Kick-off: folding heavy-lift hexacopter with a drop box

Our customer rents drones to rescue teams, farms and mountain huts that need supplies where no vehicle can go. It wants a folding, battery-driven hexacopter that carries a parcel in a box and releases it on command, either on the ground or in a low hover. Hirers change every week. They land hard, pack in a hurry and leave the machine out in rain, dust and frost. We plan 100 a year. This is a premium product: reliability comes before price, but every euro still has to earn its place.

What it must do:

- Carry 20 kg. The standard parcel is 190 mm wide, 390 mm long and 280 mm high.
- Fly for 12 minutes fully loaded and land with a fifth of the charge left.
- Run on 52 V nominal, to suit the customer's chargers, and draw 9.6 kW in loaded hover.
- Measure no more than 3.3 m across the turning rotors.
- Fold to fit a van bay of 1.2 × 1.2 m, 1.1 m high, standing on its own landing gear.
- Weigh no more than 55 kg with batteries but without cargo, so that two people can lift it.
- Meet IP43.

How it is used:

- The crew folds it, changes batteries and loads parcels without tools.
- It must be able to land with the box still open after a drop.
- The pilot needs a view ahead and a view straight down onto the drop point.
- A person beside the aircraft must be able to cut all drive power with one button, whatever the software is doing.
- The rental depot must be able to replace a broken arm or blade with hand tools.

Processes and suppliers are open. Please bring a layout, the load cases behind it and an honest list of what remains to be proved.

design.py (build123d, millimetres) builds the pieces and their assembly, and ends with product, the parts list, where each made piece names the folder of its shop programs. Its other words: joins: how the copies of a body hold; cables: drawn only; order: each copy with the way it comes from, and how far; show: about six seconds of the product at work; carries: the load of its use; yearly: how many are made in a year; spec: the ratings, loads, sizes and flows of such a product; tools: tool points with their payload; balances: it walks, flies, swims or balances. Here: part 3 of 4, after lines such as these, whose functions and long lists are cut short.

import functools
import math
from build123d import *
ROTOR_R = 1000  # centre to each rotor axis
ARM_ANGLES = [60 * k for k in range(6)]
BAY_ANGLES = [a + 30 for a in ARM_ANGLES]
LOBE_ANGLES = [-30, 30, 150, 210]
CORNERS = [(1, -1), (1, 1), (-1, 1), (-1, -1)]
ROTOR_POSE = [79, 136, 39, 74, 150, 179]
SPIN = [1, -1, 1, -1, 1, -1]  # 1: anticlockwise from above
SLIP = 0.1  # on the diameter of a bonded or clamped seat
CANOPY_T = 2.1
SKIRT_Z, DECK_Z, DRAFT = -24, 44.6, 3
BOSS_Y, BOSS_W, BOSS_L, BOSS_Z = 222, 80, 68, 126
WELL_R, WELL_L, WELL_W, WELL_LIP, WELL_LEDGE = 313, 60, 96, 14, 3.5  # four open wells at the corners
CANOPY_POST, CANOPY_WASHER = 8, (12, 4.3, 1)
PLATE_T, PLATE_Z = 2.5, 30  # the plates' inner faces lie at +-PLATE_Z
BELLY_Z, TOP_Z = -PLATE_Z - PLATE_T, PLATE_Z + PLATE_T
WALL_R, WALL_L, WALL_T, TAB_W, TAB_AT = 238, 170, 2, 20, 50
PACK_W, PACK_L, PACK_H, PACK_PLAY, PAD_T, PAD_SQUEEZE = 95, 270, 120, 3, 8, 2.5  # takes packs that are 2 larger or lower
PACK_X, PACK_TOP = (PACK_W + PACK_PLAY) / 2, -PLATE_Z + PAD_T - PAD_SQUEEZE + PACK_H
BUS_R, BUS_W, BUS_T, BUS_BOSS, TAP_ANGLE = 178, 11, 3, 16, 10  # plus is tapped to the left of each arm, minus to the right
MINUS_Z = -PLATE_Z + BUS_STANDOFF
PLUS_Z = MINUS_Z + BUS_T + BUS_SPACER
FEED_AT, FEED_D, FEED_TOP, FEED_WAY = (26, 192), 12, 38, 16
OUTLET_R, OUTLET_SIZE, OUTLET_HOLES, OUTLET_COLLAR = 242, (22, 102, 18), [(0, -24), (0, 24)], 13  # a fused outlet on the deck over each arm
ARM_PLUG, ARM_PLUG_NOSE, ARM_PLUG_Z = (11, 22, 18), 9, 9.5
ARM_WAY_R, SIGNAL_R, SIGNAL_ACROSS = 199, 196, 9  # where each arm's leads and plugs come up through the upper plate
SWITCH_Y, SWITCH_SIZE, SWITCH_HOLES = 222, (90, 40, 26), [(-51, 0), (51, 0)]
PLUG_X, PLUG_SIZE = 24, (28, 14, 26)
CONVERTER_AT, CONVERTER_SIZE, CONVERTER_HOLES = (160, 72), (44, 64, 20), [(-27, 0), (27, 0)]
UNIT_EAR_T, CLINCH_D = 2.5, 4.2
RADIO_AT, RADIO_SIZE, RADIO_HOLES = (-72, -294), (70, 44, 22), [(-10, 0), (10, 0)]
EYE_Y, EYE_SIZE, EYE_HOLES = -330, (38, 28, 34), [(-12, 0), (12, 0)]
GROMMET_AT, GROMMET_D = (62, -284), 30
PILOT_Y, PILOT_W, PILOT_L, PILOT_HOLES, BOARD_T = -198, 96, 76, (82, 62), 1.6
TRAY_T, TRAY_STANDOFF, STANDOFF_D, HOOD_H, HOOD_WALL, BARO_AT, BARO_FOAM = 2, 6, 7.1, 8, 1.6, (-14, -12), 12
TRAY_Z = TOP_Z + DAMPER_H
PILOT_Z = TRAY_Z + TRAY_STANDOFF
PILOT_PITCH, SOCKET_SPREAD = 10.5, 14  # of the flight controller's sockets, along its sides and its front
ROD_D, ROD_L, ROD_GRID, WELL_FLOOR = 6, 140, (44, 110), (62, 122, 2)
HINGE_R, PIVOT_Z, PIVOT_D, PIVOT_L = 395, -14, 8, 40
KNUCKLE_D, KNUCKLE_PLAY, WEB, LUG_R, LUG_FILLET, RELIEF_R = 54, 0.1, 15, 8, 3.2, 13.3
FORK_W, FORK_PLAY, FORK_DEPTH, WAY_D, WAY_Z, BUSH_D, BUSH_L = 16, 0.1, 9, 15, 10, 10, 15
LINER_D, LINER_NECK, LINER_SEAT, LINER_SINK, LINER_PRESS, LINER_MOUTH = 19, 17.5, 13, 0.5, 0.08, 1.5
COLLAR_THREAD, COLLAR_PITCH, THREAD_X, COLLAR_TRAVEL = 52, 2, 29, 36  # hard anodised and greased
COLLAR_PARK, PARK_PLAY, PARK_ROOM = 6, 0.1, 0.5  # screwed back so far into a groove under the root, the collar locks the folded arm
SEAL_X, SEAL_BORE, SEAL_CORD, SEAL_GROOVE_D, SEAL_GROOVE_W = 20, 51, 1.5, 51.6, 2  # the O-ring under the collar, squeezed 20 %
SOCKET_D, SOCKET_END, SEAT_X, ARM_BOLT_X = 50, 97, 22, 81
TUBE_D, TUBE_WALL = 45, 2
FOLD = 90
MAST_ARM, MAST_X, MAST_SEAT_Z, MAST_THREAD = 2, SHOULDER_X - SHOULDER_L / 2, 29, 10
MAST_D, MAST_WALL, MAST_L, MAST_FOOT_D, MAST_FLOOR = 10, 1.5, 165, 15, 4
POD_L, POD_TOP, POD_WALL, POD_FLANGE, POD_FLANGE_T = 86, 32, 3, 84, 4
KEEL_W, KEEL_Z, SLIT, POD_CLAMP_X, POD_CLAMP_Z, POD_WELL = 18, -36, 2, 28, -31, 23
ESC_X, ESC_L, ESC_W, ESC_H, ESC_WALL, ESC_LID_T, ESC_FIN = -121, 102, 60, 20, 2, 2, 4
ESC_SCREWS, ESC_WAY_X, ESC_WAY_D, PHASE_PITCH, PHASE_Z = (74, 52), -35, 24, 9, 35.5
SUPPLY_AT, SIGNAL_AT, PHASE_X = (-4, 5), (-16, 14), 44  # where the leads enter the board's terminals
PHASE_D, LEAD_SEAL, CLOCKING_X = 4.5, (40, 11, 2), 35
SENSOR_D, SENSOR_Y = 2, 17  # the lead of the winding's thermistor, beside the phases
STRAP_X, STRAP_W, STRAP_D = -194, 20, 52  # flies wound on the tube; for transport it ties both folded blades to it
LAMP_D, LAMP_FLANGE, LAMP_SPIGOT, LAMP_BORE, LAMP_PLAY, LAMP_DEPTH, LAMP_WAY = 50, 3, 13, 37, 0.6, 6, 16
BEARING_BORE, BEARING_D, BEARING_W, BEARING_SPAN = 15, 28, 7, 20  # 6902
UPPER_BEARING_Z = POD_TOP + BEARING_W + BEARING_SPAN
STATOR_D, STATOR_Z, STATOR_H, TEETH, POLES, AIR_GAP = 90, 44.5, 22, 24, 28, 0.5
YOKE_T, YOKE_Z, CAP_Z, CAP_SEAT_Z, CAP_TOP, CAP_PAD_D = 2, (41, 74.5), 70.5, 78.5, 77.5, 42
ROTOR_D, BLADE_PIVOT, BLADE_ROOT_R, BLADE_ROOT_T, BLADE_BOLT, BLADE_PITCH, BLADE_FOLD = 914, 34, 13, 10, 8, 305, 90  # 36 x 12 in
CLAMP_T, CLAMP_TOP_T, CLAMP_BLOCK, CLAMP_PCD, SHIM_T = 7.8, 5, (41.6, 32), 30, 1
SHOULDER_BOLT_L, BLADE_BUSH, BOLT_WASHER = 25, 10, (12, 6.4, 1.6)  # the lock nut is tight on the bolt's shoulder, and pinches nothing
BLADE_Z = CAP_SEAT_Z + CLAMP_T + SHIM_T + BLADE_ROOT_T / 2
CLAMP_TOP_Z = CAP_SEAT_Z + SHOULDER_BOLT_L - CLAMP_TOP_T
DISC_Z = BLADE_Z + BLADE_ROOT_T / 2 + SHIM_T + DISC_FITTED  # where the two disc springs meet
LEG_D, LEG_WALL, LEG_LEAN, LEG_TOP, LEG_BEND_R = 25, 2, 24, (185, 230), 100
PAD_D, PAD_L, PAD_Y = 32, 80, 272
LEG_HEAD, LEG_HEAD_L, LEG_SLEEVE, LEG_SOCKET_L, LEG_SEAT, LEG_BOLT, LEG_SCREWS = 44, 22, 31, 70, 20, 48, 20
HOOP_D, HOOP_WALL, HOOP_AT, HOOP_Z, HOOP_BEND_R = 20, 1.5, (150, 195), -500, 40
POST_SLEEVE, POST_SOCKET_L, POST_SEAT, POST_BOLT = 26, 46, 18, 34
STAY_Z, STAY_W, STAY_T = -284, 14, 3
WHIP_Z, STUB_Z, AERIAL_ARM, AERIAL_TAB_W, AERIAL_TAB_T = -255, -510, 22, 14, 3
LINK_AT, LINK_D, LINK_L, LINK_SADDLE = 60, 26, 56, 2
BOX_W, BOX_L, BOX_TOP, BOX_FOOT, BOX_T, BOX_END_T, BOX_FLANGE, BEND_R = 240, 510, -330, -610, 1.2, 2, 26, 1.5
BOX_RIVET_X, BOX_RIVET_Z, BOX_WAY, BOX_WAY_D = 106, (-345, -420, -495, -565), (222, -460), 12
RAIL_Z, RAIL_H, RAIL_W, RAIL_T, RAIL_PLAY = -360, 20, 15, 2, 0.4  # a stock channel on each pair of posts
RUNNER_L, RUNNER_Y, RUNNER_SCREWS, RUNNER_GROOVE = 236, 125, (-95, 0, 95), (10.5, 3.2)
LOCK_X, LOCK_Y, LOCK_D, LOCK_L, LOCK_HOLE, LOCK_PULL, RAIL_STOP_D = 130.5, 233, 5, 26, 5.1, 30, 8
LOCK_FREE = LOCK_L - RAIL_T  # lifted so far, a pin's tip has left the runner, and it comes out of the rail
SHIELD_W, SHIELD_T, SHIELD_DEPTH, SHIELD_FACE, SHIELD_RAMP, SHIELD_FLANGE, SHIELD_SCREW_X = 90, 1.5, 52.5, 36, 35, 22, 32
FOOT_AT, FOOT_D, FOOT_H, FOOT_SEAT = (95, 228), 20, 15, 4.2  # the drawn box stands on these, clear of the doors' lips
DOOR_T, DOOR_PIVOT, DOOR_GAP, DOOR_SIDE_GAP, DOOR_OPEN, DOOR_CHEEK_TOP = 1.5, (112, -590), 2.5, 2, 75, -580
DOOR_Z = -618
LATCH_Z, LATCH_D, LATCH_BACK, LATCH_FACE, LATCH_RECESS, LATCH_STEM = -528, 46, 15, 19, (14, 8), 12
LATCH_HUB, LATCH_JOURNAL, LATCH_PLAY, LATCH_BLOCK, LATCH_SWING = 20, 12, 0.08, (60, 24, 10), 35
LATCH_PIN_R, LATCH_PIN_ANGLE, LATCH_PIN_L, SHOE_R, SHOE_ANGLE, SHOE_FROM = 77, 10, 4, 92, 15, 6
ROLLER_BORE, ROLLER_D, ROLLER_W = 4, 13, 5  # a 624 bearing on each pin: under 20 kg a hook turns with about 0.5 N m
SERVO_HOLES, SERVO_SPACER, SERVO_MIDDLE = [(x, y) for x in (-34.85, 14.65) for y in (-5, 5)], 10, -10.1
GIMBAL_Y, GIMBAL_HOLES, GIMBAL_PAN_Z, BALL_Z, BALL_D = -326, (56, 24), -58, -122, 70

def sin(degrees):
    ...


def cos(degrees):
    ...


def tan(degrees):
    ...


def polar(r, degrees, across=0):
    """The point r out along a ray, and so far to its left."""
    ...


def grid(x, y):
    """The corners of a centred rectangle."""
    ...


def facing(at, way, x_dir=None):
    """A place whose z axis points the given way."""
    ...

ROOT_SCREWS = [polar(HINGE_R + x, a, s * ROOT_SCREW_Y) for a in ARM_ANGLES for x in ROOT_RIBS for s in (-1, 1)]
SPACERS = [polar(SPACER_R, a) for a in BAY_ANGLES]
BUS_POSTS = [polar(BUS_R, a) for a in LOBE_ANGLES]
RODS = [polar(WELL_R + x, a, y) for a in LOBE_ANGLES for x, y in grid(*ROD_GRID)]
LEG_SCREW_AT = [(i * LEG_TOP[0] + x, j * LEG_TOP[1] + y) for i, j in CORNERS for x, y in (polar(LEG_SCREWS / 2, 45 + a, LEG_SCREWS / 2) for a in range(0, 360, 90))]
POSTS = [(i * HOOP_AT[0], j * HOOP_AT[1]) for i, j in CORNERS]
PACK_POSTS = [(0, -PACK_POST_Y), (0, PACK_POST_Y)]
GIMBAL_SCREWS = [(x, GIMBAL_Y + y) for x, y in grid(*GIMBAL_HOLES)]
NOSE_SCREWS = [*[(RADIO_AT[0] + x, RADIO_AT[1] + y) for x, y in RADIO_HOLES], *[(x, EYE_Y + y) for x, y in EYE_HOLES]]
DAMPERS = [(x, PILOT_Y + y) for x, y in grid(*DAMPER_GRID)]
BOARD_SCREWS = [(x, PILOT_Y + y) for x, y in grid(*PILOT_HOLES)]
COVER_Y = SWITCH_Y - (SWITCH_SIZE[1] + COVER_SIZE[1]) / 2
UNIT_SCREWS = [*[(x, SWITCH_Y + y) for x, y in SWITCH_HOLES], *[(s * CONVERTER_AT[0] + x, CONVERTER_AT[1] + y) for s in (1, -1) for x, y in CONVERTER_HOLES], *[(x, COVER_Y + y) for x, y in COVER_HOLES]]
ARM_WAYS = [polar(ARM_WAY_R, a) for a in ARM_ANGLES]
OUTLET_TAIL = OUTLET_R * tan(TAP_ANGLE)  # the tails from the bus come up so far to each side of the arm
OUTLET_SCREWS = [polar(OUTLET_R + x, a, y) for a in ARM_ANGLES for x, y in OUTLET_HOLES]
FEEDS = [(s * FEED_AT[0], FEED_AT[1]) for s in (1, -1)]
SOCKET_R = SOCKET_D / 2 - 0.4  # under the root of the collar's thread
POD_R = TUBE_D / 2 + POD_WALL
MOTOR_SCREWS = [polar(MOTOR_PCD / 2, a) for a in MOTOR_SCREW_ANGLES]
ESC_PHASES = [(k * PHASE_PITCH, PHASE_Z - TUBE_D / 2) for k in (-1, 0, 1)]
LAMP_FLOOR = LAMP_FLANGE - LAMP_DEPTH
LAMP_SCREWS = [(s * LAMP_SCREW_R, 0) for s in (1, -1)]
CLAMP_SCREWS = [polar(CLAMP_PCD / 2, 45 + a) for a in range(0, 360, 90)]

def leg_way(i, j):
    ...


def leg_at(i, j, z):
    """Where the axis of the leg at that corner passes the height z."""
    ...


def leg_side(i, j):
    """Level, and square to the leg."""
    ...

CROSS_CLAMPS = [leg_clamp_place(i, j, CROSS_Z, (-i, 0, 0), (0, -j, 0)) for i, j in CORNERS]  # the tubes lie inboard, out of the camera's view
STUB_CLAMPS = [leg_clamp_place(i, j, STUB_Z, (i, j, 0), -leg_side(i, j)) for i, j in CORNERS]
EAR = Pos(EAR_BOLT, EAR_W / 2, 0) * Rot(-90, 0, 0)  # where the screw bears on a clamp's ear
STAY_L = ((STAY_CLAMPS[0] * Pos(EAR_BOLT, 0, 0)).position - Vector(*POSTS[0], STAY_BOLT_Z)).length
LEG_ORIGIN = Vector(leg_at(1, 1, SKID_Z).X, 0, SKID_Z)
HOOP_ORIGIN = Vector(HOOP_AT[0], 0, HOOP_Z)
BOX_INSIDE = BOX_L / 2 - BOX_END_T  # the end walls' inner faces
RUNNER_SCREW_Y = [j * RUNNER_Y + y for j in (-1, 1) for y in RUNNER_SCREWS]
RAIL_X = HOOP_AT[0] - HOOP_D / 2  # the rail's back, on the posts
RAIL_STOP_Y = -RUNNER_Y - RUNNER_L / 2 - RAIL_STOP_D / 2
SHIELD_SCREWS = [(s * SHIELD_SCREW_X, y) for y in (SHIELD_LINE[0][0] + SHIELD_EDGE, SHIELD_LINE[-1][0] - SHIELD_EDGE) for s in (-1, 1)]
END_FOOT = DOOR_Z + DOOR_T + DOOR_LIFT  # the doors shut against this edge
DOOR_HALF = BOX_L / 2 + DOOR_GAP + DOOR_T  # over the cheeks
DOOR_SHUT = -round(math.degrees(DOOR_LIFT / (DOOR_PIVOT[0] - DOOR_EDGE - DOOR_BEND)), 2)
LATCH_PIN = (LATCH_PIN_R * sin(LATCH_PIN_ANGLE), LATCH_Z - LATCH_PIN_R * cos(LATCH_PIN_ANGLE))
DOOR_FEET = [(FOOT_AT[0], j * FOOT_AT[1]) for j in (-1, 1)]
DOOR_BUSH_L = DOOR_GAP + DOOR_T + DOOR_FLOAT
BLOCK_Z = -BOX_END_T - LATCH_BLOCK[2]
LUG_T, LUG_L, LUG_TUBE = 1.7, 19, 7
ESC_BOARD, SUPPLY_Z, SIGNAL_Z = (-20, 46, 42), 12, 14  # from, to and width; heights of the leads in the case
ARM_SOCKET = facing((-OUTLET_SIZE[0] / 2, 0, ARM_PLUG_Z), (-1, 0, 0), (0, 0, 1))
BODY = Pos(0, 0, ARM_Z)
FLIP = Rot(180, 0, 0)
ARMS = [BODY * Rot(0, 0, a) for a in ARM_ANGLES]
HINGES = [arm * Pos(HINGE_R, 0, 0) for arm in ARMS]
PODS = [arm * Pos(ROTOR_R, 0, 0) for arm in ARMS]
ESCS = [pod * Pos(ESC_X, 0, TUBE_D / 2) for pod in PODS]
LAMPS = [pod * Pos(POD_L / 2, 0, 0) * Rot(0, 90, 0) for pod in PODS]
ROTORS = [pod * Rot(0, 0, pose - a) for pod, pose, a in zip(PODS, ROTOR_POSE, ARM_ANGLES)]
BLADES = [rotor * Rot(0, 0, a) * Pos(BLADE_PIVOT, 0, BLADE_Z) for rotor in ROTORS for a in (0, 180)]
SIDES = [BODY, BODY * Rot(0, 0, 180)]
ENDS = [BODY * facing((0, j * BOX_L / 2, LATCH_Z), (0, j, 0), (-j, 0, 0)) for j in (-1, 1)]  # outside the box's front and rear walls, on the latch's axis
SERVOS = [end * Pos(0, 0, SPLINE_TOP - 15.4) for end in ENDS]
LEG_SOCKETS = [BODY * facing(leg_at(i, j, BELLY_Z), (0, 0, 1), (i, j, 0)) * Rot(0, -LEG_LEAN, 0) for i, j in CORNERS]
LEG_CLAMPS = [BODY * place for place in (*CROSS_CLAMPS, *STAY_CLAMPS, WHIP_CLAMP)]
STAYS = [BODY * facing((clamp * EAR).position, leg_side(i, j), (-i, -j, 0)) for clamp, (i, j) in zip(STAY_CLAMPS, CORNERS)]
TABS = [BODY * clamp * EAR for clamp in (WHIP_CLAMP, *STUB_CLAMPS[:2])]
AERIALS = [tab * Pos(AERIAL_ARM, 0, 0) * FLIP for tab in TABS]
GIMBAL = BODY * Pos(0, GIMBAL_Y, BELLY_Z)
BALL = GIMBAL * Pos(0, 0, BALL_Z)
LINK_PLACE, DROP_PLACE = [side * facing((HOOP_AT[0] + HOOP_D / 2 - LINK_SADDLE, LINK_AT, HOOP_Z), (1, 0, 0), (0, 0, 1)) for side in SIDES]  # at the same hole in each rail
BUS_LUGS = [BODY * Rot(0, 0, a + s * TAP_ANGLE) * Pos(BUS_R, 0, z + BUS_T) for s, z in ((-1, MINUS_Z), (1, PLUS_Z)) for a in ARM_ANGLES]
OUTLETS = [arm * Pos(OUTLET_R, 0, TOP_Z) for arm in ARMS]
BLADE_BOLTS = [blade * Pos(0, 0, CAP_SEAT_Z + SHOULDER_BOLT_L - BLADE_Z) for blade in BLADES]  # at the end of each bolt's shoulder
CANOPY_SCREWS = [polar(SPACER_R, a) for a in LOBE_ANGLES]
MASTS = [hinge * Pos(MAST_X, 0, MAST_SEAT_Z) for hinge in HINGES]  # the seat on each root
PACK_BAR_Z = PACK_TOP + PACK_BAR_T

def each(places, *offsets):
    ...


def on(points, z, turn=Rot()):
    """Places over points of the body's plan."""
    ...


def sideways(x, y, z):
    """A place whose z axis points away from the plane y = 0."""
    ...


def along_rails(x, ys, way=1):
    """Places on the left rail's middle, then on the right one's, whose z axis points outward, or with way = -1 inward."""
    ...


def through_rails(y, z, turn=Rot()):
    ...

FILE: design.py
def latch_pins(out):
    """On each pin's axis, so far out from the inner face of its door's cheek."""
    return [BODY * sideways(i * LATCH_PIN[0], j * (DOOR_HALF - DOOR_T + out), LATCH_PIN[1]) for i, j in CORNERS]


def door_pivots(y, way=1):
    return [BODY * facing((i * DOOR_PIVOT[0], j * y, DOOR_PIVOT[1]), (0, j * way, 0), (1, 0, 0)) for i, j in CORNERS]


def upright(place, lean):
    """A side-mounted unit, turned on its screw to lean so far from the vertical toward the clamp's ears."""
    x, z = (place * Pos(1, 0, 0)).position - place.position, (place * Pos(0, 0, 1)).position - place.position
    return facing(place.position, z, Vector(0, 0, cos(lean)) + Vector(x.X, x.Y, 0).normalized() * sin(lean))


PLACES = {
    "Lower plate": on([(0, 0)], BELLY_Z), "Upper plate": on([(0, 0)], PLATE_Z), "Canopy": [BODY],
    "Side wall": [BODY * Rot(0, 0, a) * facing((WALL_R - WALL_T / 2, 0, 0), (1, 0, 0), (0, 1, 0)) for a in BAY_ANGLES],
    "Frame spacer": on(SPACERS, -PLATE_Z), "Spacer screw": on(SPACERS, BELLY_Z, FLIP) + on(SPACERS[1::3], TOP_Z),
    "Canopy post": on(CANOPY_SCREWS, TOP_Z), "Retaining washer": on(CANOPY_SCREWS, TOP_Z + CANOPY_POST),
    "Canopy washer": on(CANOPY_SCREWS, DECK_Z), "Canopy screw": on(CANOPY_SCREWS, DECK_Z + CANOPY_WASHER[2]),
    "Root screw": on(ROOT_SCREWS, BELLY_Z, FLIP) + on(ROOT_SCREWS, TOP_Z),
    "Well rod": on(RODS, BELLY_Z - ROD_L), "Well floor": [BODY * Rot(0, 0, a) * Pos(WELL_R, 0, BELLY_Z - ROD_L - WELL_FLOOR[2]) for a in LOBE_ANGLES],
    "Rod screw": on(RODS, -PLATE_Z) + on(RODS, BELLY_Z - ROD_L - WELL_FLOOR[2], FLIP),
    "Pack divider": [BODY * facing((-PACK_PLAY / 2, 0, -PLATE_Z), (1, 0, 0), (0, 1, 0))],
    "Battery pad": on([(PACK_X, 0), (-PACK_X, 0)], -PLATE_Z), "Hatch guard": each(SIDES, Pos(PACK_X, 0, TOP_Z)), "Battery": on([(PACK_X, 0), (-PACK_X, 0)], PACK_TOP - PACK_H), "Battery post": on(PACK_POSTS, -PLATE_Z),
    "Post screw": on(PACK_POSTS, BELLY_Z, FLIP), "Battery bar": on([(0, 0)], PACK_TOP), "Thumb screw": on(PACK_POSTS, PACK_BAR_Z),
    "Battery plug": on([(PLUG_X, SWITCH_Y), (-PLUG_X, SWITCH_Y)], TOP_Z + SWITCH_SIZE[2]),
    "Bus ring": [BODY * Pos(0, 0, MINUS_Z + BUS_T) * Rot(0, 180, 0), BODY * Pos(0, 0, PLUS_Z)],
    "Bus standoff": on(BUS_POSTS, -PLATE_Z), "Bus spacer": on(BUS_POSTS, MINUS_Z + BUS_T),
    "Standoff screw": on(BUS_POSTS, BELLY_Z, FLIP) + on(BUS_POSTS, PLUS_Z + BUS_T),
    "Cable lug": BUS_LUGS, "Lug screw": each(BUS_LUGS, Pos(0, 0, LUG_T)), "Lug nut": each(BUS_LUGS, Pos(0, 0, -BUS_T) * FLIP), "Lug wrap": BUS_LUGS,
    "Arm outlet": OUTLETS, "Arm plug": each(OUTLETS, ARM_SOCKET), "Outlet screw": on(OUTLET_SCREWS, PLATE_Z, FLIP),
    "Plus pillar": on(FEEDS[:1], PLUS_Z + BUS_T), "Minus pillar": on(FEEDS[1:], MINUS_Z + BUS_T),
    "Pillar screw": on(FEEDS[1:], MINUS_Z, FLIP) + on(FEEDS[:1], PLUS_Z, FLIP) + on(FEEDS, FEED_TOP + 3),
    "Screw cap": on(FEEDS[1:], MINUS_Z, FLIP) + on(FEEDS[:1], PLUS_Z, FLIP), "Pillar grommet": on(FEEDS, PLATE_Z), "Terminal cover": on([(0, COVER_Y)], TOP_Z),
    "Main switch": on([(0, SWITCH_Y)], TOP_Z), "Avionics converter": on([CONVERTER_AT], TOP_Z), "Servo converter": on([(-CONVERTER_AT[0], CONVERTER_AT[1])], TOP_Z),
    "Radio": on([RADIO_AT], -PLATE_Z), "Nose camera": on([(0, EYE_Y)], -PLATE_Z), "Unit screw": on(UNIT_SCREWS, TOP_Z + UNIT_EAR_T) + on(NOSE_SCREWS, BELLY_Z, FLIP), "Clinch nut": on(UNIT_SCREWS, PLATE_Z, FLIP),
    "Damper": on(DAMPERS, TOP_Z), "Pilot tray": on([(0, PILOT_Y)], TRAY_Z), "Tray standoff": on(BOARD_SCREWS, TRAY_Z), "Flight controller": on([(0, PILOT_Y)], PILOT_Z),
    "Pilot hood": on([(0, PILOT_Y)], PILOT_Z + BOARD_T), "Barometer foam": on([(BARO_AT[0], PILOT_Y + BARO_AT[1])], PILOT_Z + BOARD_T), "Board screw": on(BOARD_SCREWS, PILOT_Z + BOARD_T + HOOD_H + HOOD_WALL),
    "Plate grommet": on([GROMMET_AT], BELLY_Z) + on(ARM_WAYS, PLATE_Z),
    "Stop button": on([(0, BOSS_Y)], BOSS_Z), "Button nut": on([(0, BOSS_Y)], BOSS_Z - CANOPY_T, FLIP),
    "Mast foot": [MASTS[MAST_ARM]], "Mast": [MASTS[MAST_ARM] * Pos(0, 0, MAST_FLOOR)], "Satellite aerial": [MASTS[MAST_ARM] * Pos(0, 0, MAST_FLOOR + MAST_L) * Rot(0, 0, -ARM_ANGLES[MAST_ARM])],
    "Root plug": MASTS[:MAST_ARM] + MASTS[MAST_ARM + 1:],
    # arms
    "Arm root": HINGES, "Arm socket": HINGES, "Lock collar": HINGES, "Arm tube": each(HINGES, Pos(SEAT_X, 0, 0)),
    "Pivot pin": each(HINGES, facing((0, -PIVOT_L / 2, PIVOT_Z), (0, 1, 0))), "Pivot bush": each(HINGES, facing((0, -BUSH_L / 2, PIVOT_Z), (0, 1, 0))),
    "Collar seal": each(HINGES, facing((SEAL_X, 0, 0), (1, 0, 0))), "Way liner": each(HINGES, *[facing((s * LINER_SINK, 0, WAY_Z), (-s, 0, 0)) for s in (-1, 1)]),
    "Blade strap": each(PODS, facing((STRAP_X, 0, 0), (1, 0, 0))),
    "Arm bolt": each(HINGES, sideways(ARM_BOLT_X, SOCKET_R, 0)), "Arm nut": each(HINGES, sideways(ARM_BOLT_X, -SOCKET_R, 0)),
    "Controller case": ESCS, "Speed controller": ESCS, "Controller lid": each(ESCS, Pos(0, 0, ESC_H)),
    "Lead sleeve": each(ESCS, Pos(ESC_WAY_X, 0, ESC_WALL)), "Lead seal": each(ESCS, facing((ESC_L / 2, 0, ESC_PHASES[0][1]), (1, 0, 0), (0, 1, 0))),
    "Controller saddle": each(ESCS, *[facing((s * ESC_SCREWS[0] / 2, 0, -TUBE_D / 2), (1, 0, 0), (0, 1, 0)) for s in (-1, 1)]),
    "Controller screw": each(ESCS, *[Pos(x, y, ESC_H + ESC_LID_T) for x, y in grid(*ESC_SCREWS)]),
    "Motor pod": PODS, "Pod screw": each(PODS, *[sideways(s * POD_CLAMP_X, KEEL_W / 2, POD_CLAMP_Z) for s in (-1, 1)]), "Clocking screw": each(PODS, sideways(CLOCKING_X, POD_R, 0)),
    "Lamp holder": LAMPS, "Lamp board": each(LAMPS, Pos(0, 0, LAMP_FLOOR)), "Lamp screw": each(LAMPS, *[Pos(x, y, LAMP_FLOOR + BOARD_T) for x, y in LAMP_SCREWS]), "Lamp lens": each(LAMPS, Pos(0, 0, LAMP_FLANGE)),
    # motors and rotors
    "Motor base": PODS, "Stator": PODS, "Winding": PODS, "Motor screw": each(PODS, *[Pos(x, y, POD_TOP - POD_FLANGE_T) * FLIP for x, y in MOTOR_SCREWS]),
    "Bearing outer ring": each(PODS, Pos(0, 0, UPPER_BEARING_Z), Pos(0, 0, POD_TOP)), "Bearing inner ring": each(PODS, Pos(0, 0, UPPER_BEARING_Z), Pos(0, 0, POD_TOP)),
    "Outer spacer": each(PODS, Pos(0, 0, POD_TOP + BEARING_W)), "Inner spacer": each(PODS, Pos(0, 0, POD_TOP + BEARING_W)),
    "Magnet ring": ROTORS, "Rotor cap": ROTORS, "Motor shaft": ROTORS, "Shaft washer": each(PODS, Pos(0, 0, POD_TOP) * FLIP), "Shaft screw": each(PODS, Pos(0, 0, POD_TOP - 1.6) * FLIP),
    "Blade hub": each(ROTORS, Pos(0, 0, CAP_SEAT_Z)), "Blade clamp": each(ROTORS, Pos(0, 0, CLAMP_TOP_Z)),
    "Hub screw": each(ROTORS, *[Pos(x, y, CLAMP_TOP_Z + CLAMP_TOP_T) for x, y in CLAMP_SCREWS]),
    "Blade CCW": [place for k, place in enumerate(BLADES) if SPIN[k // 2] > 0], "Blade CW": [place for k, place in enumerate(BLADES) if SPIN[k // 2] < 0],
    "Blade washer": each(BLADES, Pos(0, 0, -BLADE_ROOT_T / 2 - SHIM_T), Pos(0, 0, BLADE_ROOT_T / 2)), "Blade bush": each(BLADES, Pos(0, 0, -BLADE_ROOT_T / 2)),
    "Blade spring": each(BLADES, Pos(0, 0, DISC_Z - BLADE_Z), Pos(0, 0, DISC_Z - BLADE_Z) * FLIP),
    "Blade bolt": each(BLADE_BOLTS, FLIP), "Blade nut washer": BLADE_BOLTS, "Blade nut": each(BLADE_BOLTS, Pos(0, 0, BOLT_WASHER[2])),
    # landing gear and cradle
    "Leg": each(SIDES, Pos(LEG_ORIGIN)), "Leg socket": LEG_SOCKETS, "Leg screw": on(LEG_SCREW_AT, -PLATE_Z),
    "Leg bolt": each(LEG_SOCKETS, sideways(0, LEG_SLEEVE / 2, -LEG_BOLT)), "Leg nut": each(LEG_SOCKETS, sideways(0, -LEG_SLEEVE / 2, -LEG_BOLT)),
    "Skid pad": each(SIDES, *[facing(LEG_ORIGIN + (0, s * PAD_Y, 0), (0, -1, 0), (1, 0, 0)) for s in (-1, 1)]),
    "Leg clamp": LEG_CLAMPS, "Aerial clamp": [BODY * place for place in STUB_CLAMPS],
    "Clamp screw": [*each(LEG_CLAMPS[:8], EAR * Pos(0, 0, STAY_T)), *each(TABS, Pos(0, 0, AERIAL_TAB_T)), *[BODY * clamp * EAR for clamp in STUB_CLAMPS[2:]]],
    "Cross tube": [BODY * facing((0, p.position.Y, p.position.Z), (p * Pos(0, 0, -1)).position - p.position, (1, 0, 0)) for p in each(CROSS_CLAMPS[:2], EAR * Pos(0, 0, HOOP_WALL))],
    "Cradle hoop": each(SIDES, Pos(HOOP_ORIGIN)), "Cradle socket": on(POSTS, BELLY_Z), "Cradle screw": on(POSTS, -PLATE_Z),

    "Cradle bolt": [BODY * facing((x + math.copysign(POST_SLEEVE / 2, x), y, BELLY_Z - POST_BOLT), (x, 0, 0)) for x, y in POSTS],
    "Cradle nut": [BODY * facing((x - math.copysign(POST_SLEEVE / 2, x), y, BELLY_Z - POST_BOLT), (-x, 0, 0)) for x, y in POSTS],
    "Cradle stay": STAYS, "Stay bolt": each(STAYS, Pos(STAY_L, 0, STAY_T)), "Stay nut": each(STAYS, Pos(STAY_L, 0, -HOOP_D) * FLIP),
    "Aerial tab": TABS, "Aerial screw": each(TABS, Pos(AERIAL_ARM, 0, AERIAL_TAB_T)),
    "Whip aerial": [upright(AERIALS[0], 180 - LEG_LEAN)], "Stub aerial": [upright(AERIALS[1], 55), upright(AERIALS[2], 28)],
    "Payload connector": [LINK_PLACE], "Drop camera": [DROP_PLACE], "Connector screw": each([LINK_PLACE, DROP_PLACE], Pos(0, 0, LINK_SADDLE - HOOP_D) * FLIP),
    # drop box
    "Box side": each(SIDES, Pos(BOX_W / 2, 0, BOX_FOOT)), "Box end": each(ENDS, Pos(0, END_FOOT - LATCH_Z, -BOX_END_T)),
    "Box rivet": each(ENDS, *[Pos(s * BOX_RIVET_X, z - LATCH_Z, 0) for s in (-1, 1) for z in BOX_RIVET_Z]),
    "Box rail": on([(RAIL_X, 0)], RAIL_Z, Rot(0, 180, 0)) + on([(-RAIL_X, 0)], RAIL_Z),
    "Box bolt": along_rails(RAIL_X - RAIL_T, (-HOOP_AT[1], HOOP_AT[1]), -1), "Box nut": along_rails(RAIL_X + HOOP_D, (-HOOP_AT[1], HOOP_AT[1])),
    "Box spacer": through_rails(RAIL_STOP_Y, RAIL_T - RAIL_H / 2), "Stop screw": through_rails(RAIL_STOP_Y, RAIL_H / 2), "Stop nut": through_rails(RAIL_STOP_Y, -RAIL_H / 2, FLIP),
    "Lock pin": through_rails(LOCK_Y, RAIL_H / 2), "Box runner": along_rails(BOX_W / 2, (-RUNNER_Y, RUNNER_Y)), "Runner screw": along_rails(BOX_W / 2 - BOX_T, RUNNER_SCREW_Y, -1),
    "Box grommet": [BODY * facing((BOX_W / 2 - BOX_T, j * BOX_WAY[0], BOX_WAY[1]), (1, 0, 0)) for j in (-1, 1)],
    "Servo guard": each(ENDS, Pos(0, 0, -BOX_END_T - SHIELD_DEPTH)), "Guard screw": each(ENDS, *[Pos(x, y, 0) for x, y in SHIELD_SCREWS]),
    "Guard nut": each(ENDS, *[Pos(x, y, -BOX_END_T - SHIELD_T) * FLIP for x, y in SHIELD_SCREWS]),
    "Box foot": each(SIDES, *[Pos(x, y, DOOR_Z) for x, y in DOOR_FEET]), "Foot screw": each(SIDES, *[Pos(x, y, DOOR_Z - FOOT_SEAT) * FLIP for x, y in DOOR_FEET]),
    "Foot nut": each(SIDES, *[Pos(x, y, DOOR_Z + DOOR_T) for x, y in DOOR_FEET]),
    "Door": each(SIDES, Pos(0, 0, DOOR_Z)), "Door bush": door_pivots(BOX_L / 2), "Door bolt": door_pivots(BOX_L / 2 + DOOR_BUSH_L), "Door nut": door_pivots(BOX_INSIDE - BOX_T, -1),
    "Latch pin": latch_pins(0), "Roller inner ring": latch_pins(LATCH_PIN_L), "Roller outer ring": latch_pins(LATCH_PIN_L), "Roller screw": latch_pins(LATCH_PIN_L + ROLLER_W),
    "Latch hook": ENDS, "Latch block": each(ENDS, Pos(0, 0, BLOCK_Z)), "Latch screw": each(ENDS, Pos(0, 0, LATCH_FACE - LATCH_RECESS[1])), "Servo case": SERVOS, "Servo output": SERVOS,
    "Servo spacer": each(SERVOS, *[Pos(x, y, 2.5) for x, y in SERVO_HOLES]), "Servo screw": each(ENDS, *[Pos(x, y, 0) for x, y in SERVO_HOLES]), "Servo nut": each(SERVOS, *[Pos(x, y, 0) * FLIP for x, y in SERVO_HOLES]),
    # camera
    "Gimbal base": [GIMBAL], "Gimbal yoke": [GIMBAL], "Gimbal camera": [BALL], "Camera window": [BALL * facing((0, 11 - BALL_D / 2, 0), (0, -1, 0))], "Gimbal screw": on(GIMBAL_SCREWS, -PLATE_Z),
}


def copies(name, piece):
    return [place * piece for place in PLACES[name]]


def named(name, first=0, count=None):
    """The names of a piece's copies: all, or count of them from the one at index first."""
    return [f"{name}-{k + 1}" for k in range(first, first + count if count else len(PLACES[name]))]


def share(name, k, among=6):
    """The copies that belong to the k-th arm, end or side."""
    count = len(PLACES[name]) // among
    return named(name, k * count, count)


def point(place, x=0, y=0, z=0):
    return [round(v, 3) for v in (place * Pos(x, y, z)).position]


def heading(place, x, y, z):
    return [round(v, 6) for v in ((place * Pos(x, y, z)).position - place.position).normalized()]


def place_of(copy):
    name, _, number = copy.rpartition("-")
    return PLACES[name][int(number) - 1]


# ======== Order of assembly
UP, DOWN, OUT = (0, 0, 1), (0, 0, -1), (1, 0, 0)


def put(names, way=UP, travel=40):
    """Steps that bring these copies in, each from a way given in its own coordinates."""
    ways = {}
    for name in names:
        ways.setdefault(tuple(heading(place_of(name), *way)), []).append(name)
    return [{"put": names, "from": list(way), "travel": travel} for way, names in ways.items()]


def start(*names):
    return [{"put": list(names)}]


def wind(names):
    return [{"put": names, "in_place": "wound"}]


def group(name, steps, way, travel):
    return [{"group": name, "steps": steps}, {"put": ["@" + name], "from": list(way), "travel": travel}]


def motor_steps(k):
    one = lambda name: share(name, k)
    bearing = lambda n: [one("Bearing outer ring")[n], one("Bearing inner ring")[n]]
    bell = start(*one("Rotor cap")) + put(one("Motor shaft"), UP, 50) + put(one("Magnet ring"), DOWN, 50)
    return [*start(*one("Motor base")), *put(bearing(0), DOWN), *put(one("Outer spacer"), DOWN), *put(one("Inner spacer"), DOWN), *put(bearing(1), DOWN), *put(one("Stator") + one("Winding")),
            *group(f"bell {k + 1}", bell, UP, 50), *put(one("Shaft washer")), *put(one("Shaft screw"))]


def arm_steps(k):
    one, outward = lambda name: share(name, k), heading(ARMS[k], *OUT)
    socket = start(*one("Arm socket")) + put(one("Pivot bush")) + put(one("Way liner")[1:]) + put(one("Collar seal"), UP, 85)
    pod = start(*one("Motor pod")) + group(f"motor {k + 1}", motor_steps(k), UP, 30) + put(one("Motor screw"), UP, 20)
    lamp = start(*one("Lamp holder")) + put(one("Lamp board")) + put(one("Lamp screw")) + put(one("Lamp lens"))
    return [*start(*one("Arm root")), *put(one("Way liner")[:1]), *group(f"socket {k + 1}", socket, outward, 30), *put(one("Pivot pin"), UP, 60), *put(one("Lock collar"), OUT, 130),
            *put(one("Arm tube"), OUT, 90), *put(one("Arm bolt"), UP, 70), *put(one("Arm nut")),
            *put(one("Controller saddle"), (0, -1, 0), 60), *put(one("Controller case")), *put(one("Lead sleeve")), *put(one("Lead seal")), *put(one("Speed controller")),
            *group(f"pod {k + 1}", pod, outward, 110), *group(f"lamp {k + 1}", lamp, outward, 30), *put(one("Clocking screw")), *put(one("Pod screw")),
            *put(one("Controller lid")), *put(one("Controller screw")), *wind(one("Blade strap"))]  # all leads are connected before the lid goes on


def blades_of(k):
    return named("Blade CCW" if SPIN[k] > 0 else "Blade CW", k // 2 * 2, 2)


def rotor_steps(k):
    one = lambda name: share(name, k)
    washers, springs, steps = one("Blade washer"), one("Blade spring"), start(*one("Blade hub")) + put(one("Blade bolt"))
    steps += put(washers[0::2])
    for copy, bush in zip(blades_of(k), one("Blade bush")):
        steps += group(copy.lower(), start(copy) + put([bush]), UP, 40)
    return steps + put(washers[1::2]) + put(springs[0::2]) + put(springs[1::2], DOWN) + put(one("Blade clamp")) + put(one("Blade nut washer")) + put(one("Blade nut"))


def leg_steps(side):
    steps = start(f"Leg-{side + 1}")
    for n in (2 * side, 2 * side + 1):
        way = list(-leg_way(*CORNERS[n]))
        clamps = [f"Aerial clamp-{n + 1}", f"Leg clamp-{n + 5}", *["Leg clamp-9"] * (n == 0), f"Leg clamp-{n + 1}"]
        steps += [{"put": [clamp], "from": way, "travel": 560} for clamp in clamps]
        steps += put(named("Leg socket", n, 1), UP, 70) + put(named("Leg bolt", n, 1), UP, 50) + put(named("Leg nut", n, 1))
    return steps + put(share("Skid pad", side, 2), (0, -1, 0))


def hoop_steps(side):
    one = lambda name: share(name, side, 2)
    steps = start(*one("Cradle hoop")) + put(one("Cradle socket")) + put(one("Cradle bolt")) + put(one("Cradle nut"))
    steps += put(one("Box rail"), OUT) + put(one("Box bolt")) + put(one("Box nut")) + put(one("Box spacer"), (0, -1, 0)) + put(one("Stop screw")) + put(one("Stop nut"))
    return steps + put([("Payload connector-1", "Drop camera-1")[side]]) + put(one("Connector screw"))


def box_steps():
    steps = start("Box side-1") + put(["Box end-1", "Box end-2"]) + put(["Box side-2"], OUT) + put(named("Box rivet")) + put(named("Box grommet"))
    steps += put(named("Box runner")) + put(named("Runner screw"))
    for k in (0, 1):
        steps += put(share("Servo screw", k, 2)) + put(share("Latch block", k, 2), DOWN) + put(share("Servo spacer", k, 2), DOWN)
        steps += put(share("Servo case", k, 2) + share("Servo output", k, 2), DOWN) + put(share("Servo nut", k, 2))
        steps += put(share("Servo guard", k, 2), DOWN, 60) + put(share("Guard screw", k, 2)) + put(share("Guard nut", k, 2), UP, 80)
    for k in (0, 1):
        one = lambda name: share(name, k, 2)
        door = start(*one("Door")) + put(one("Latch pin"), DOWN, 15) + put(one("Door bush"), DOWN, 15) + put(one("Box foot"), DOWN) + put(one("Foot screw")) + put(one("Foot nut"))
        door += put(one("Roller inner ring") + one("Roller outer ring")) + put(one("Roller screw"))
        steps += group(f"door {k + 1}", door, heading(SIDES[k], 0, 0, -1), 60) + put(share("Door bolt", k, 2)) + put(share("Door nut", k, 2))
    return steps + put(named("Latch hook")) + put(named("Latch screw"))


def bus_steps(k, pillar):
    """A ring is finished and insulated on the bench, with six short tails whose free ends go into the outlets."""
    one = lambda name: share(name, k, 2)
    return [*start(*one("Bus ring")), *put(named(pillar)), *put(named("Pillar screw", k, 1)), *put(one("Screw cap")),
            *put(one("Cable lug")), *put(one("Lug screw")), *put(one("Lug nut")), *wind(one("Lug wrap"))]


def assembly_order():
    every, half = lambda name, *how: put(named(name), *how), lambda name, k, *how: put(share(name, k, 2), *how)
    steps = start("Lower plate-1") + put(named("Plate grommet", 0, 1))
    for side in (0, 1):
        steps += group(f"legs {side + 1}", leg_steps(side), DOWN, 60) + half("Leg screw", side) + group(f"hoop {side + 1}", hoop_steps(side), DOWN, 60) + half("Cradle screw", side)
    steps += every("Cross tube", DOWN) + every("Cradle stay") + every("Aerial tab") + every("Clamp screw") + every("Stay bolt") + every("Stay nut")
    steps += every("Whip aerial") + every("Stub aerial") + every("Aerial screw")
    steps += every("Frame spacer") + put(named("Spacer screw", 0, 6)) + every("Battery post") + every("Post screw") + every("Bus standoff") + half("Standoff screw", 0)
    steps += every("Radio") + every("Nose camera") + put(named("Unit screw", len(UNIT_SCREWS)))
    steps += group("minus bus", bus_steps(0, "Minus pillar"), UP, 150) + every("Bus spacer") + group("plus bus", bus_steps(1, "Plus pillar"), UP, 150) + half("Standoff screw", 1)
    for k in range(6):
        steps += group(f"arm {k + 1}", arm_steps(k), UP, 100) + put(named("Root screw", 4 * k, 4), UP, 15)
    deck = start("Upper plate-1") + every("Clinch nut") + put(named("Plate grommet", 1)) + every("Pillar grommet") + every("Hatch guard") + every("Arm outlet") + every("Outlet screw")
    deck += every("Damper") + group("tray", start("Pilot tray-1") + every("Tray standoff", DOWN, 15), UP, 20)
    steps += every("Side wall", (0, 1, 0), 80) + group("upper deck", deck, UP, 90) + half("Root screw", 1) + put(named("Spacer screw", 6)) + every("Canopy post")
    steps += every("Main switch") + put(named("Pillar screw", 2)) + every("Terminal cover") + every("Avionics converter") + every("Servo converter") + put(named("Unit screw", 0, len(UNIT_SCREWS)))
    steps += every("Flight controller") + group("hood", start("Pilot hood-1") + every("Barometer foam", DOWN, 15), UP, 30) + every("Board screw") + every("Arm plug", UP, 15)
    steps += every("Well rod", DOWN, 20) + half("Rod screw", 0) + every("Well floor", DOWN, 15) + half("Rod screw", 1, UP, 15)
    steps += group("gimbal", start("Gimbal base-1", "Gimbal yoke-1", "Gimbal camera-1", "Camera window-1"), (0, -1, 0), 100) + every("Gimbal screw")
    steps += group("drop box", box_steps(), (0, 1, 0), 750) + every("Lock pin", UP, LOCK_PULL)
    steps += every("Battery pad", UP, 150) + every("Pack divider", UP, 150) + half("Battery", 0, UP, 150) + half("Battery", 1, UP, 150) + every("Battery bar") + every("Thumb screw") + every("Battery plug")
    steps += group("mast", start("Mast foot-1") + every("Mast"), UP, 20) + every("Satellite aerial") + every("Root plug")
    steps += every("Retaining washer") + group("canopy", start("Canopy-1") + every("Stop button") + every("Button nut"), UP, 140) + every("Canopy washer") + every("Canopy screw")
    for k in range(6):
        steps += group(f"rotor {k + 1}", rotor_steps(k), UP, 30) + put(share("Hub screw", k))
    return steps


# ======== Joints
COLLAR_TURN = 360 * COLLAR_TRAVEL / COLLAR_PITCH
ARM_PIECES = ["Arm socket", "Pivot bush", "Collar seal", "Arm tube", "Arm bolt", "Arm nut", "Controller case", "Lead sleeve", "Lead seal", "Speed controller", "Controller lid", "Controller saddle", "Controller screw",
              "Motor pod", "Pod screw", "Clocking screw", "Lamp holder", "Lamp board", "Lamp screw", "Lamp lens", "Motor base", "Stator", "Winding", "Motor screw", "Bearing outer ring", "Outer spacer", "Blade strap"]
ROTOR_PIECES = ["Magnet ring", "Rotor cap", "Motor shaft", "Bearing inner ring", "Inner spacer", "Shaft washer", "Shaft screw", "Blade hub", "Blade clamp", "Hub screw",
                "Blade washer", "Blade spring", "Blade bolt", "Blade nut washer", "Blade nut"]
BOX_PIECES = ["Box side", "Box end", "Box rivet", "Box grommet", "Box runner", "Runner screw", "Door bush", "Door bolt", "Door nut", "Latch block", "Servo case", "Servo spacer", "Servo screw", "Servo nut",
              "Servo guard", "Guard screw", "Guard nut"]
DOOR_PIECES = ["Door", "Latch pin", "Roller inner ring", "Roller screw", "Box foot", "Foot screw", "Foot nut"]


def stowed(k):
    """Rotor k across its arm, with both blades folded back along it."""
    turn = (ARM_ANGLES[k] + 90 - ROTOR_POSE[k] + 90) % 180 - 90
    first = BLADE_FOLD if (ROTOR_POSE[k] + turn - ARM_ANGLES[k]) % 360 == 90 else -BLADE_FOLD
    return {f"rotor {k + 1}": turn, f"blade {k + 1}a": first, f"blade {k + 1}b": -first}


def mechanism():
    bodies, joints, stops, drives = {"frame": ["Lower plate-1"]}, [], [], []

    def hinge(name, parent, pieces, place, axis, body=None, **more):
        bodies[body or name] = pieces
        joints.append({"name": name, "type": "hinge", "on": parent, "moves": body or name, "at": point(place), "axis": heading(place, *axis), **more})

    for k in range(6):
        n = k + 1
        hinge(f"fold {n}", "frame", [copy for name in ARM_PIECES for copy in share(name, k)] + share("Way liner", k)[1:], HINGES[k] * Pos(0, 0, PIVOT_Z), (0, 1, 0), f"arm {n}",
              range=[0, FOLD], after={f"collar {n}": COLLAR_TURN, **stowed(k)}, holds_by=[f"Lock collar-{n}", f"Arm root-{n}"])
        hinge(f"collar {n}", f"arm {n}", [f"Lock collar-{n}"], HINGES[k], OUT, type="screw", pitch=COLLAR_PITCH, range=[0, COLLAR_TURN])
        hinge(f"rotor {n}", f"arm {n}", [copy for name in ROTOR_PIECES for copy in share(name, k)], PODS[k] * Pos(0, 0, STATOR_Z), UP)
        stops += [{"joint": f"fold {n}", "at": at, "between": [f"Arm socket-{n}", f"Arm root-{n}"]} for at in (0, FOLD)]
        stops += [{"joint": f"collar {n}", "at": at, "between": [f"Lock collar-{n}", f"{other}-{n}"]} for at, other in ((0, "Arm root"), (COLLAR_TURN, "Arm bolt"))]
        # 100 rpm/V is 0.095 N m/A: 65 A steady, 120 A peak; 4500 rpm at most. Loaded hover takes 5.5 N m at 2400 rpm
        drives.append({"joint": f"rotor {n}", "by": [f"Stator-{n}", f"Magnet ring-{n}"], "rated": 6.2, "peak": 11.4, "speed": 27000, "brake": False})
        for m, copy in enumerate(blades_of(k)):
            name = f"blade {n}{'ab'[m]}"
            hinge(name, f"rotor {n}", [copy, share("Blade bush", k)[m]], BLADES[2 * k + m], UP, range=[-BLADE_FOLD, BLADE_FOLD], holds_by=[share("Blade washer", k)[2 * m + 1], copy])
            stops += [{"joint": name, "at": s * BLADE_FOLD, "between": [copy, f"Blade hub-{n}"]} for s in (-1, 1)]
    hinge("pan", "frame", ["Gimbal yoke-1"], GIMBAL * Pos(0, 0, GIMBAL_PAN_Z), UP, "yoke", range=[-150, 150])
    hinge("tilt", "yoke", ["Gimbal camera-1", "Camera window-1"], BALL, OUT, "camera", range=[-30, 90])
    drives += [{"joint": joint, "by": by, "rated": 0.1, "peak": 0.2, "speed": 120} for joint, by in (("pan", ["Gimbal base-1", "Gimbal yoke-1"]), ("tilt", ["Gimbal yoke-1", "Gimbal camera-1"]))]
    for k, n in ((0, 1), (1, 2)):
        hinge(f"lock pin {n}", "frame", [f"Lock pin-{n}"], PLACES["Lock pin"][k], UP, type="slide", range=[0, LOCK_FREE], comes_out=True)
        stops.append({"joint": f"lock pin {n}", "at": 0, "between": [f"Lock pin-{n}", f"Box rail-{n}"]})
    hinge("box", "frame", [copy for name in BOX_PIECES for copy in named(name)], BODY * Pos(0, 0, RAIL_Z), (0, 1, 0), type="slide", range=[0, BOX_L], comes_out=True,
          after={"lock pin 1": LOCK_FREE, "lock pin 2": LOCK_FREE}, holds_by=["Lock pin-1", "Box runner-2"])
    stops.append({"joint": "box", "at": 0, "between": ["Box runner-1", "Box spacer-1"]})
    for k, n in ((0, 1), (1, 2)):
        hinge(f"latch {n}", "box", [f"Latch hook-{n}", f"Latch screw-{n}", f"Servo output-{n}"], ENDS[k], UP, range=[0, LATCH_SWING])
        drives.append({"joint": f"latch {n}", "by": [f"Servo case-{n}", f"Servo output-{n}"], "rated": 1, "peak": 3.2, "speed": 460})
        hinge(f"door {n}", "box", [copy for name in DOOR_PIECES for copy in share(name, k, 2)], SIDES[k] * Pos(DOOR_PIVOT[0], 0, DOOR_PIVOT[1]), (0, -1, 0),
              range=[DOOR_SHUT, DOOR_OPEN], after={"latch 1": LATCH_SWING, "latch 2": LATCH_SWING}, holds_by=[f"Roller outer ring-{2 * k + 1}", f"Latch hook-{n}"])
        for m, copy in enumerate(share("Roller outer ring", k, 2)):
            hinge(f"roller {n}{'ab'[m]}", f"door {n}", [copy], place_of(copy) * Pos(0, 0, ROLLER_W / 2), UP)
        stops += [{"joint": f"door {n}", "at": at, "between": [f"Door-{n}", other]} for at, other in ((DOOR_SHUT, f"Box end-{n}"), (DOOR_OPEN, f"Box side-{n}"))]
    return {"bodies": bodies, "joints": joints, "stops": stops, "drives": drives}


def joins():
    pairs = [("Pivot bush", "Arm socket", "press"), ("Motor shaft", "Rotor cap", "press"),
             ("Pivot pin", "Arm root", "glue"),  # retaining compound; in flight the collar shuts it in too
             ("Leg socket", "Leg", "glue"), ("Cradle socket", "Cradle hoop", "glue"), ("Barometer foam", "Pilot hood", "glue"), ("Screw cap", "Bus ring", "glue"),
             ("Blade strap", "Arm tube", "tie"),
             ("Latch pin", "Door", "press"), ("Tray standoff", "Pilot tray", "press"), ("Clinch nut", "Upper plate", "press"),  # self-clinching: the sheet flows into an undercut that is left out
             ("Motor pod", "Arm tube", "clamp"), ("Controller saddle", "Arm tube", "clamp"), ("Aerial clamp", "Leg", "clamp"),
             ("Arm tube", "Arm socket", "glue"), ("Stator", "Motor base", "glue"), ("Magnet ring", "Rotor cap", "glue"), ("Lamp lens", "Lamp holder", "glue"), ("Lead seal", "Controller case", "glue"),
             ("Mast", "Mast foot", "glue"), ("Satellite aerial", "Mast", "glue"), ("Skid pad", "Leg", "glue"), ("Battery pad", "Lower plate", "glue"), ("Hatch guard", "Upper plate", "glue"),
             ("Pack divider", "Battery pad", "glue"),
             ("Speed controller", "Controller case", "glue"),  # by its thermal pad
             ("Bearing outer ring", "Motor base", "press"),  # a push fit with retaining compound, shut in between the shoulder and the pod
             ("Bearing inner ring", "Motor shaft", "press"),  # a push fit; the end screw clamps both rings
             ("Battery plug", "Main switch", "press"), ("Arm plug", "Arm outlet", "press")]  # held by their sprung contacts, and pulled by hand
    found = [[copy, f"{other}-{k * len(PLACES[other]) // len(PLACES[name]) + 1}", how] for name, other, how in pairs for k, copy in enumerate(named(name))]
    found += [[copy, f"{('Arm root', 'Arm socket')[k % 2]}-{k // 2 + 1}", how] for k, copy in enumerate(named("Way liner")) for how in ("press", "snap")]
    found += [[bush, copy, "press"] for k in range(6) for bush, copy in zip(share("Blade bush", k), blades_of(k))]
    return found + [[copy, f"Leg-{k % 4 // 2 + 1}", "clamp"] for k, copy in enumerate(named("Leg clamp"))]


def show():
    rotors = lambda turns: {f"rotor {k + 1}": 360 * turns * SPIN[k] + (stowed(k)[f"rotor {k + 1}"]) for k in range(6)}
    both = lambda name, value: {f"{name} {n}": value for n in (1, 2)}
    arms = lambda name, value: {f"{name} {k + 1}": value for k in range(6)}
    return [{"move": {**rotors(3), "pan": 50, "tilt": 30}, "seconds": 1.4, "steady": True},
            {"move": {**rotors(5), **both("latch", LATCH_SWING), "pan": 0, "tilt": 85}, "seconds": 0.9, "steady": True},
            {"move": {**rotors(7), **both("door", DOOR_OPEN)}, "seconds": 0.9, "steady": True},
            {"move": {**rotors(8), **both("door", 0), "tilt": 0}, "seconds": 0.7},
            {"move": {**both("latch", 0), **arms("collar", COLLAR_TURN), **{name: value for k in range(6) for name, value in stowed(k).items() if name.startswith("blade")}}, "seconds": 0.9},
            {"move": arms("fold", FOLD), "seconds": 1.3},
            {"move": arms("collar", COLLAR_TURN - 360 * (COLLAR_PARK - SLIP) / COLLAR_PITCH), "seconds": 0.4}]


# ======== Cables
# Rail      Source                          Load                              Driver or input                 Cable
# 52 V      two 14S packs, 2 x 300 A        main switch and bus rings         stop button alone, 2 NC         pack leads 9 mm, keyed plugs; button lead 4 mm
# 52 V      bus rings, 6 x 31 A, 95 peak    six outlets, fused 100 A          screw terminals                 tails 6 mm (8 mm2)
# 52 V      each outlet                     its motor, 65 A, 120 peak         speed controller, 80 V 120 A    plus and minus 6 mm, keyed plug; three phases 4.5 mm
# 12 V      each speed controller, 0.1 A    six lamp boards                   the controller's lamp outlet    3 mm, in the arm tube
# 12 V      avionics converter, 5 A         flight controller                 J1, through a diode             4 mm
# 12 V      J11 and J12, 3 A contacts       radio 1.4 A; gimbal 1 A           a resettable fuse each          4 mm; both fixed cameras hang on the radio
# 7.4 V     servo converter, 8 A            two latch servos, 4 A stalled     pulses from J10                 4 mm and 3.5 mm to the payload connector, 3 mm on
# 7.4 V     servo converter                 flight controller, in reserve     J13, through a diode            3 mm
# 5 V       flight controller, fused 0.5 A  satellite receiver and compass    J9: serial port and I2C         3 mm, down the mast and through the arm root
# Signals   flight controller               rotors 1 to 6                     J2 to J7                        3.5 mm, through each fold joint
# Signals   thermistor in each winding      its speed controller              telemetry on J2 to J7           2 mm, then the rotor's signal lead
# Signals   main switch's sensor            flight controller                 J8: volts and amperes           3.5 mm
# Video     gimbal, drop, pilot's cameras   radio                             its three Ethernet inputs       4 mm through the belly; 2.5 mm
# The stop button switches the bus and both converters on and off; no processor can open the main switch.
# Through each fold joint the three leads run in one braided sleeve, which slides in the liners; it is left out
# The rotors have no angle sensors and no brakes; the gimbal and the servos have their own encoders.
PILOT_SOCKETS = {  # side of the board and place along it
    "J1": (1, 0), "J2": (1, -1), "J3": (1, 1), "J7": (1, -2), "J8": (1, 2), "J4": (-1, 2), "J5": (-1, -1), "J6": (-1, -2), "J9": (-1, 1), "J10": (-1, 0), "J11": (0, -1), "J12": (0, 1), "J13": (0, 0)}
SOCKET_Z = PILOT_Z + BOARD_T + 2
LANE_Z, HIGH_LANE_Z = TOP_Z + 8, TOP_Z + 27  # leads run at these heights over the upper plate, and over the outlets


def lead(d, colour, corners, place=BODY, arm=None, body="frame"):
    """A cable along straight runs whose corners are rounded; on an arm, what lies beyond the hinge folds with it."""
    corners, points = [Vector(c) for c in corners], []
    ways = [(b - a).normalized() for a, b in zip(corners, corners[1:])]
    for corner, before, after in zip(corners, [ways[0], *ways], [*ways, ways[-1]]):
        back = 3.1 * d * tan(before.get_angle(after) / 2)
        points += [(corner - before * back, before), (corner + after * back, after)] if back > 0.01 else [(corner, after)]
    return {"d": d, "finish": f"{colour} rubber", "through": [[f"arm {arm + 1}" if arm is not None and at.X > HINGE_R else body, point(place, *at), heading(place, *way)] for at, way in points]}


def plugged(name, straight=14):
    """The end of a lead in one of the flight controller's sockets, and the corner before it."""
    side, k = PILOT_SOCKETS[name]
    if side:
        return [(side * (PILOT_W / 2 + out), PILOT_Y + k * PILOT_PITCH, SOCKET_Z) for out in (0, straight)]
    return [(k * SOCKET_SPREAD, PILOT_Y - PILOT_L / 2 - out, SOCKET_Z) for out in (0, straight)]


COIL_X, COIL_R, COIL_PITCH, COIL_TURNS = 165, 15, 84, 2


def through_arm(y, z):
    """Through the fold joint, and on in a loose coil that has 70 mm to give; the folded arm takes up 44."""
    phase = 30 * round(math.degrees(math.atan2(z, y)) / 30)
    coil = [(HINGE_R + COIL_X + COIL_PITCH * n / 6, *polar(COIL_R, phase + 60 * n)) for n in range(6 * COIL_TURNS + 1)]
    return [(HINGE_R - 120, y, z - 3), (HINGE_R - 50, y, z - 6), *[(HINGE_R + x, y, z + WAY_Z) for x in (-21, -WEB, WEB, 105)], *coil]


def arm_cables(k):
    esc_x, floor = ROTOR_R + ESC_X, TUBE_D / 2
    way_x, plug_x, plug_z, turn_x = esc_x + ESC_WAY_X, OUTLET_R - OUTLET_SIZE[0] / 2 - ARM_PLUG[2], TOP_Z + ARM_PLUG_Z, ARM_WAY_R - 5
    on_arm = lambda d, colour, corners: lead(d, colour, corners, ARMS[k], k)
    into_socket = lambda s: [(way_x, s * 8, floor - 19), (way_x, s * 8, floor + SIGNAL_Z), (esc_x + SIGNAL_AT[0], s * SIGNAL_AT[1], floor + SIGNAL_Z)]
    found = []
    for colour, s, ring_z in (("black", -1, MINUS_Z), ("red", 1, PLUS_Z)):
        y, lug_z, top = s * 3.2, ring_z + BUS_T + LUG_TUBE / 2, floor + SUPPLY_Z
        found.append(on_arm(6, colour, [(*polar(BUS_R + LUG_L, s * TAP_ANGLE), lug_z), (OUTLET_R, s * OUTLET_TAIL, lug_z), (OUTLET_R, s * OUTLET_TAIL, TOP_Z + 5)]))
        rise = [(way_x - 22.5, y, -2.2), (way_x + 14, y, top), (esc_x + SUPPLY_AT[0], s * SUPPLY_AT[1], top)]
        found.append(on_arm(6, colour, [(plug_x, y, plug_z), (turn_x, y, plug_z), (turn_x, y, 4), *through_arm(y, -2.2), *rise]))
    for n, (y, _) in enumerate(ESC_PHASES, -1):
        inside = n * (PHASE_D + 2)
        found.append(on_arm(PHASE_D, "black", [(esc_x + PHASE_X, y, PHASE_Z), (ROTOR_R - 65, y, PHASE_Z), (ROTOR_R - 54, inside, PHASE_Z), (ROTOR_R - 42, inside, PHASE_Z), (ROTOR_R - 35.5, inside, STATOR_Z - 4.5)]))
    x, y = polar(40, 165)  # under one of the coils
    found.append(on_arm(SENSOR_D, "black", [(esc_x + PHASE_X, SENSOR_Y, PHASE_Z), (ROTOR_R - 65, SENSOR_Y, PHASE_Z), (ROTOR_R - 54, y, PHASE_Z), (ROTOR_R - 46, y, PHASE_Z), (ROTOR_R + x, y, STATOR_Z - 3)]))
    found.append(on_arm(3, "black", [*into_socket(-1)[::-1], (way_x + 50, 0, 0), (ROTOR_R + POD_L / 2 + LAMP_FLOOR - 5.5, 0, 0)]))
    socket, (x, y) = f"J{k + 2}", polar(SIGNAL_R, ARM_ANGLES[k], SIGNAL_ACROSS)
    side, along = PILOT_SOCKETS[socket]
    lane = side * (PACK_X + PACK_W / 2 + 20 - 6 * along)
    start = plugged(socket, abs(lane) - PILOT_W / 2) if y > -PACK_L / 2 else plugged(socket)
    over = [*start, *[(lane, y - 45, SOCKET_Z)] * (y > -PACK_L / 2), (x, y, SOCKET_Z)]
    inside = [(SIGNAL_R, SIGNAL_ACROSS, 11), (HINGE_R - 165, 6, 11), *through_arm(0, 4.2), (way_x - 45, 8, 4.2), *into_socket(1)]
    found.append(on_arm(3.5, "grey", [Vector(p).rotate(Axis.Z, -ARM_ANGLES[k]) for p in over] + inside))
    return found


def to_aerial(place, i, j, z):
    """Down the side of a leg, clear of the clamps, and round into the foot of an aerial."""
    beside, foot = lambda z: leg_at(i, j, z) + leg_side(i, j) * 19, lambda out: (BODY.inverse() * place * Pos(0, 0, 17 + out)).position
    return [beside(-110), beside(z + 45), foot(22), foot(0)]
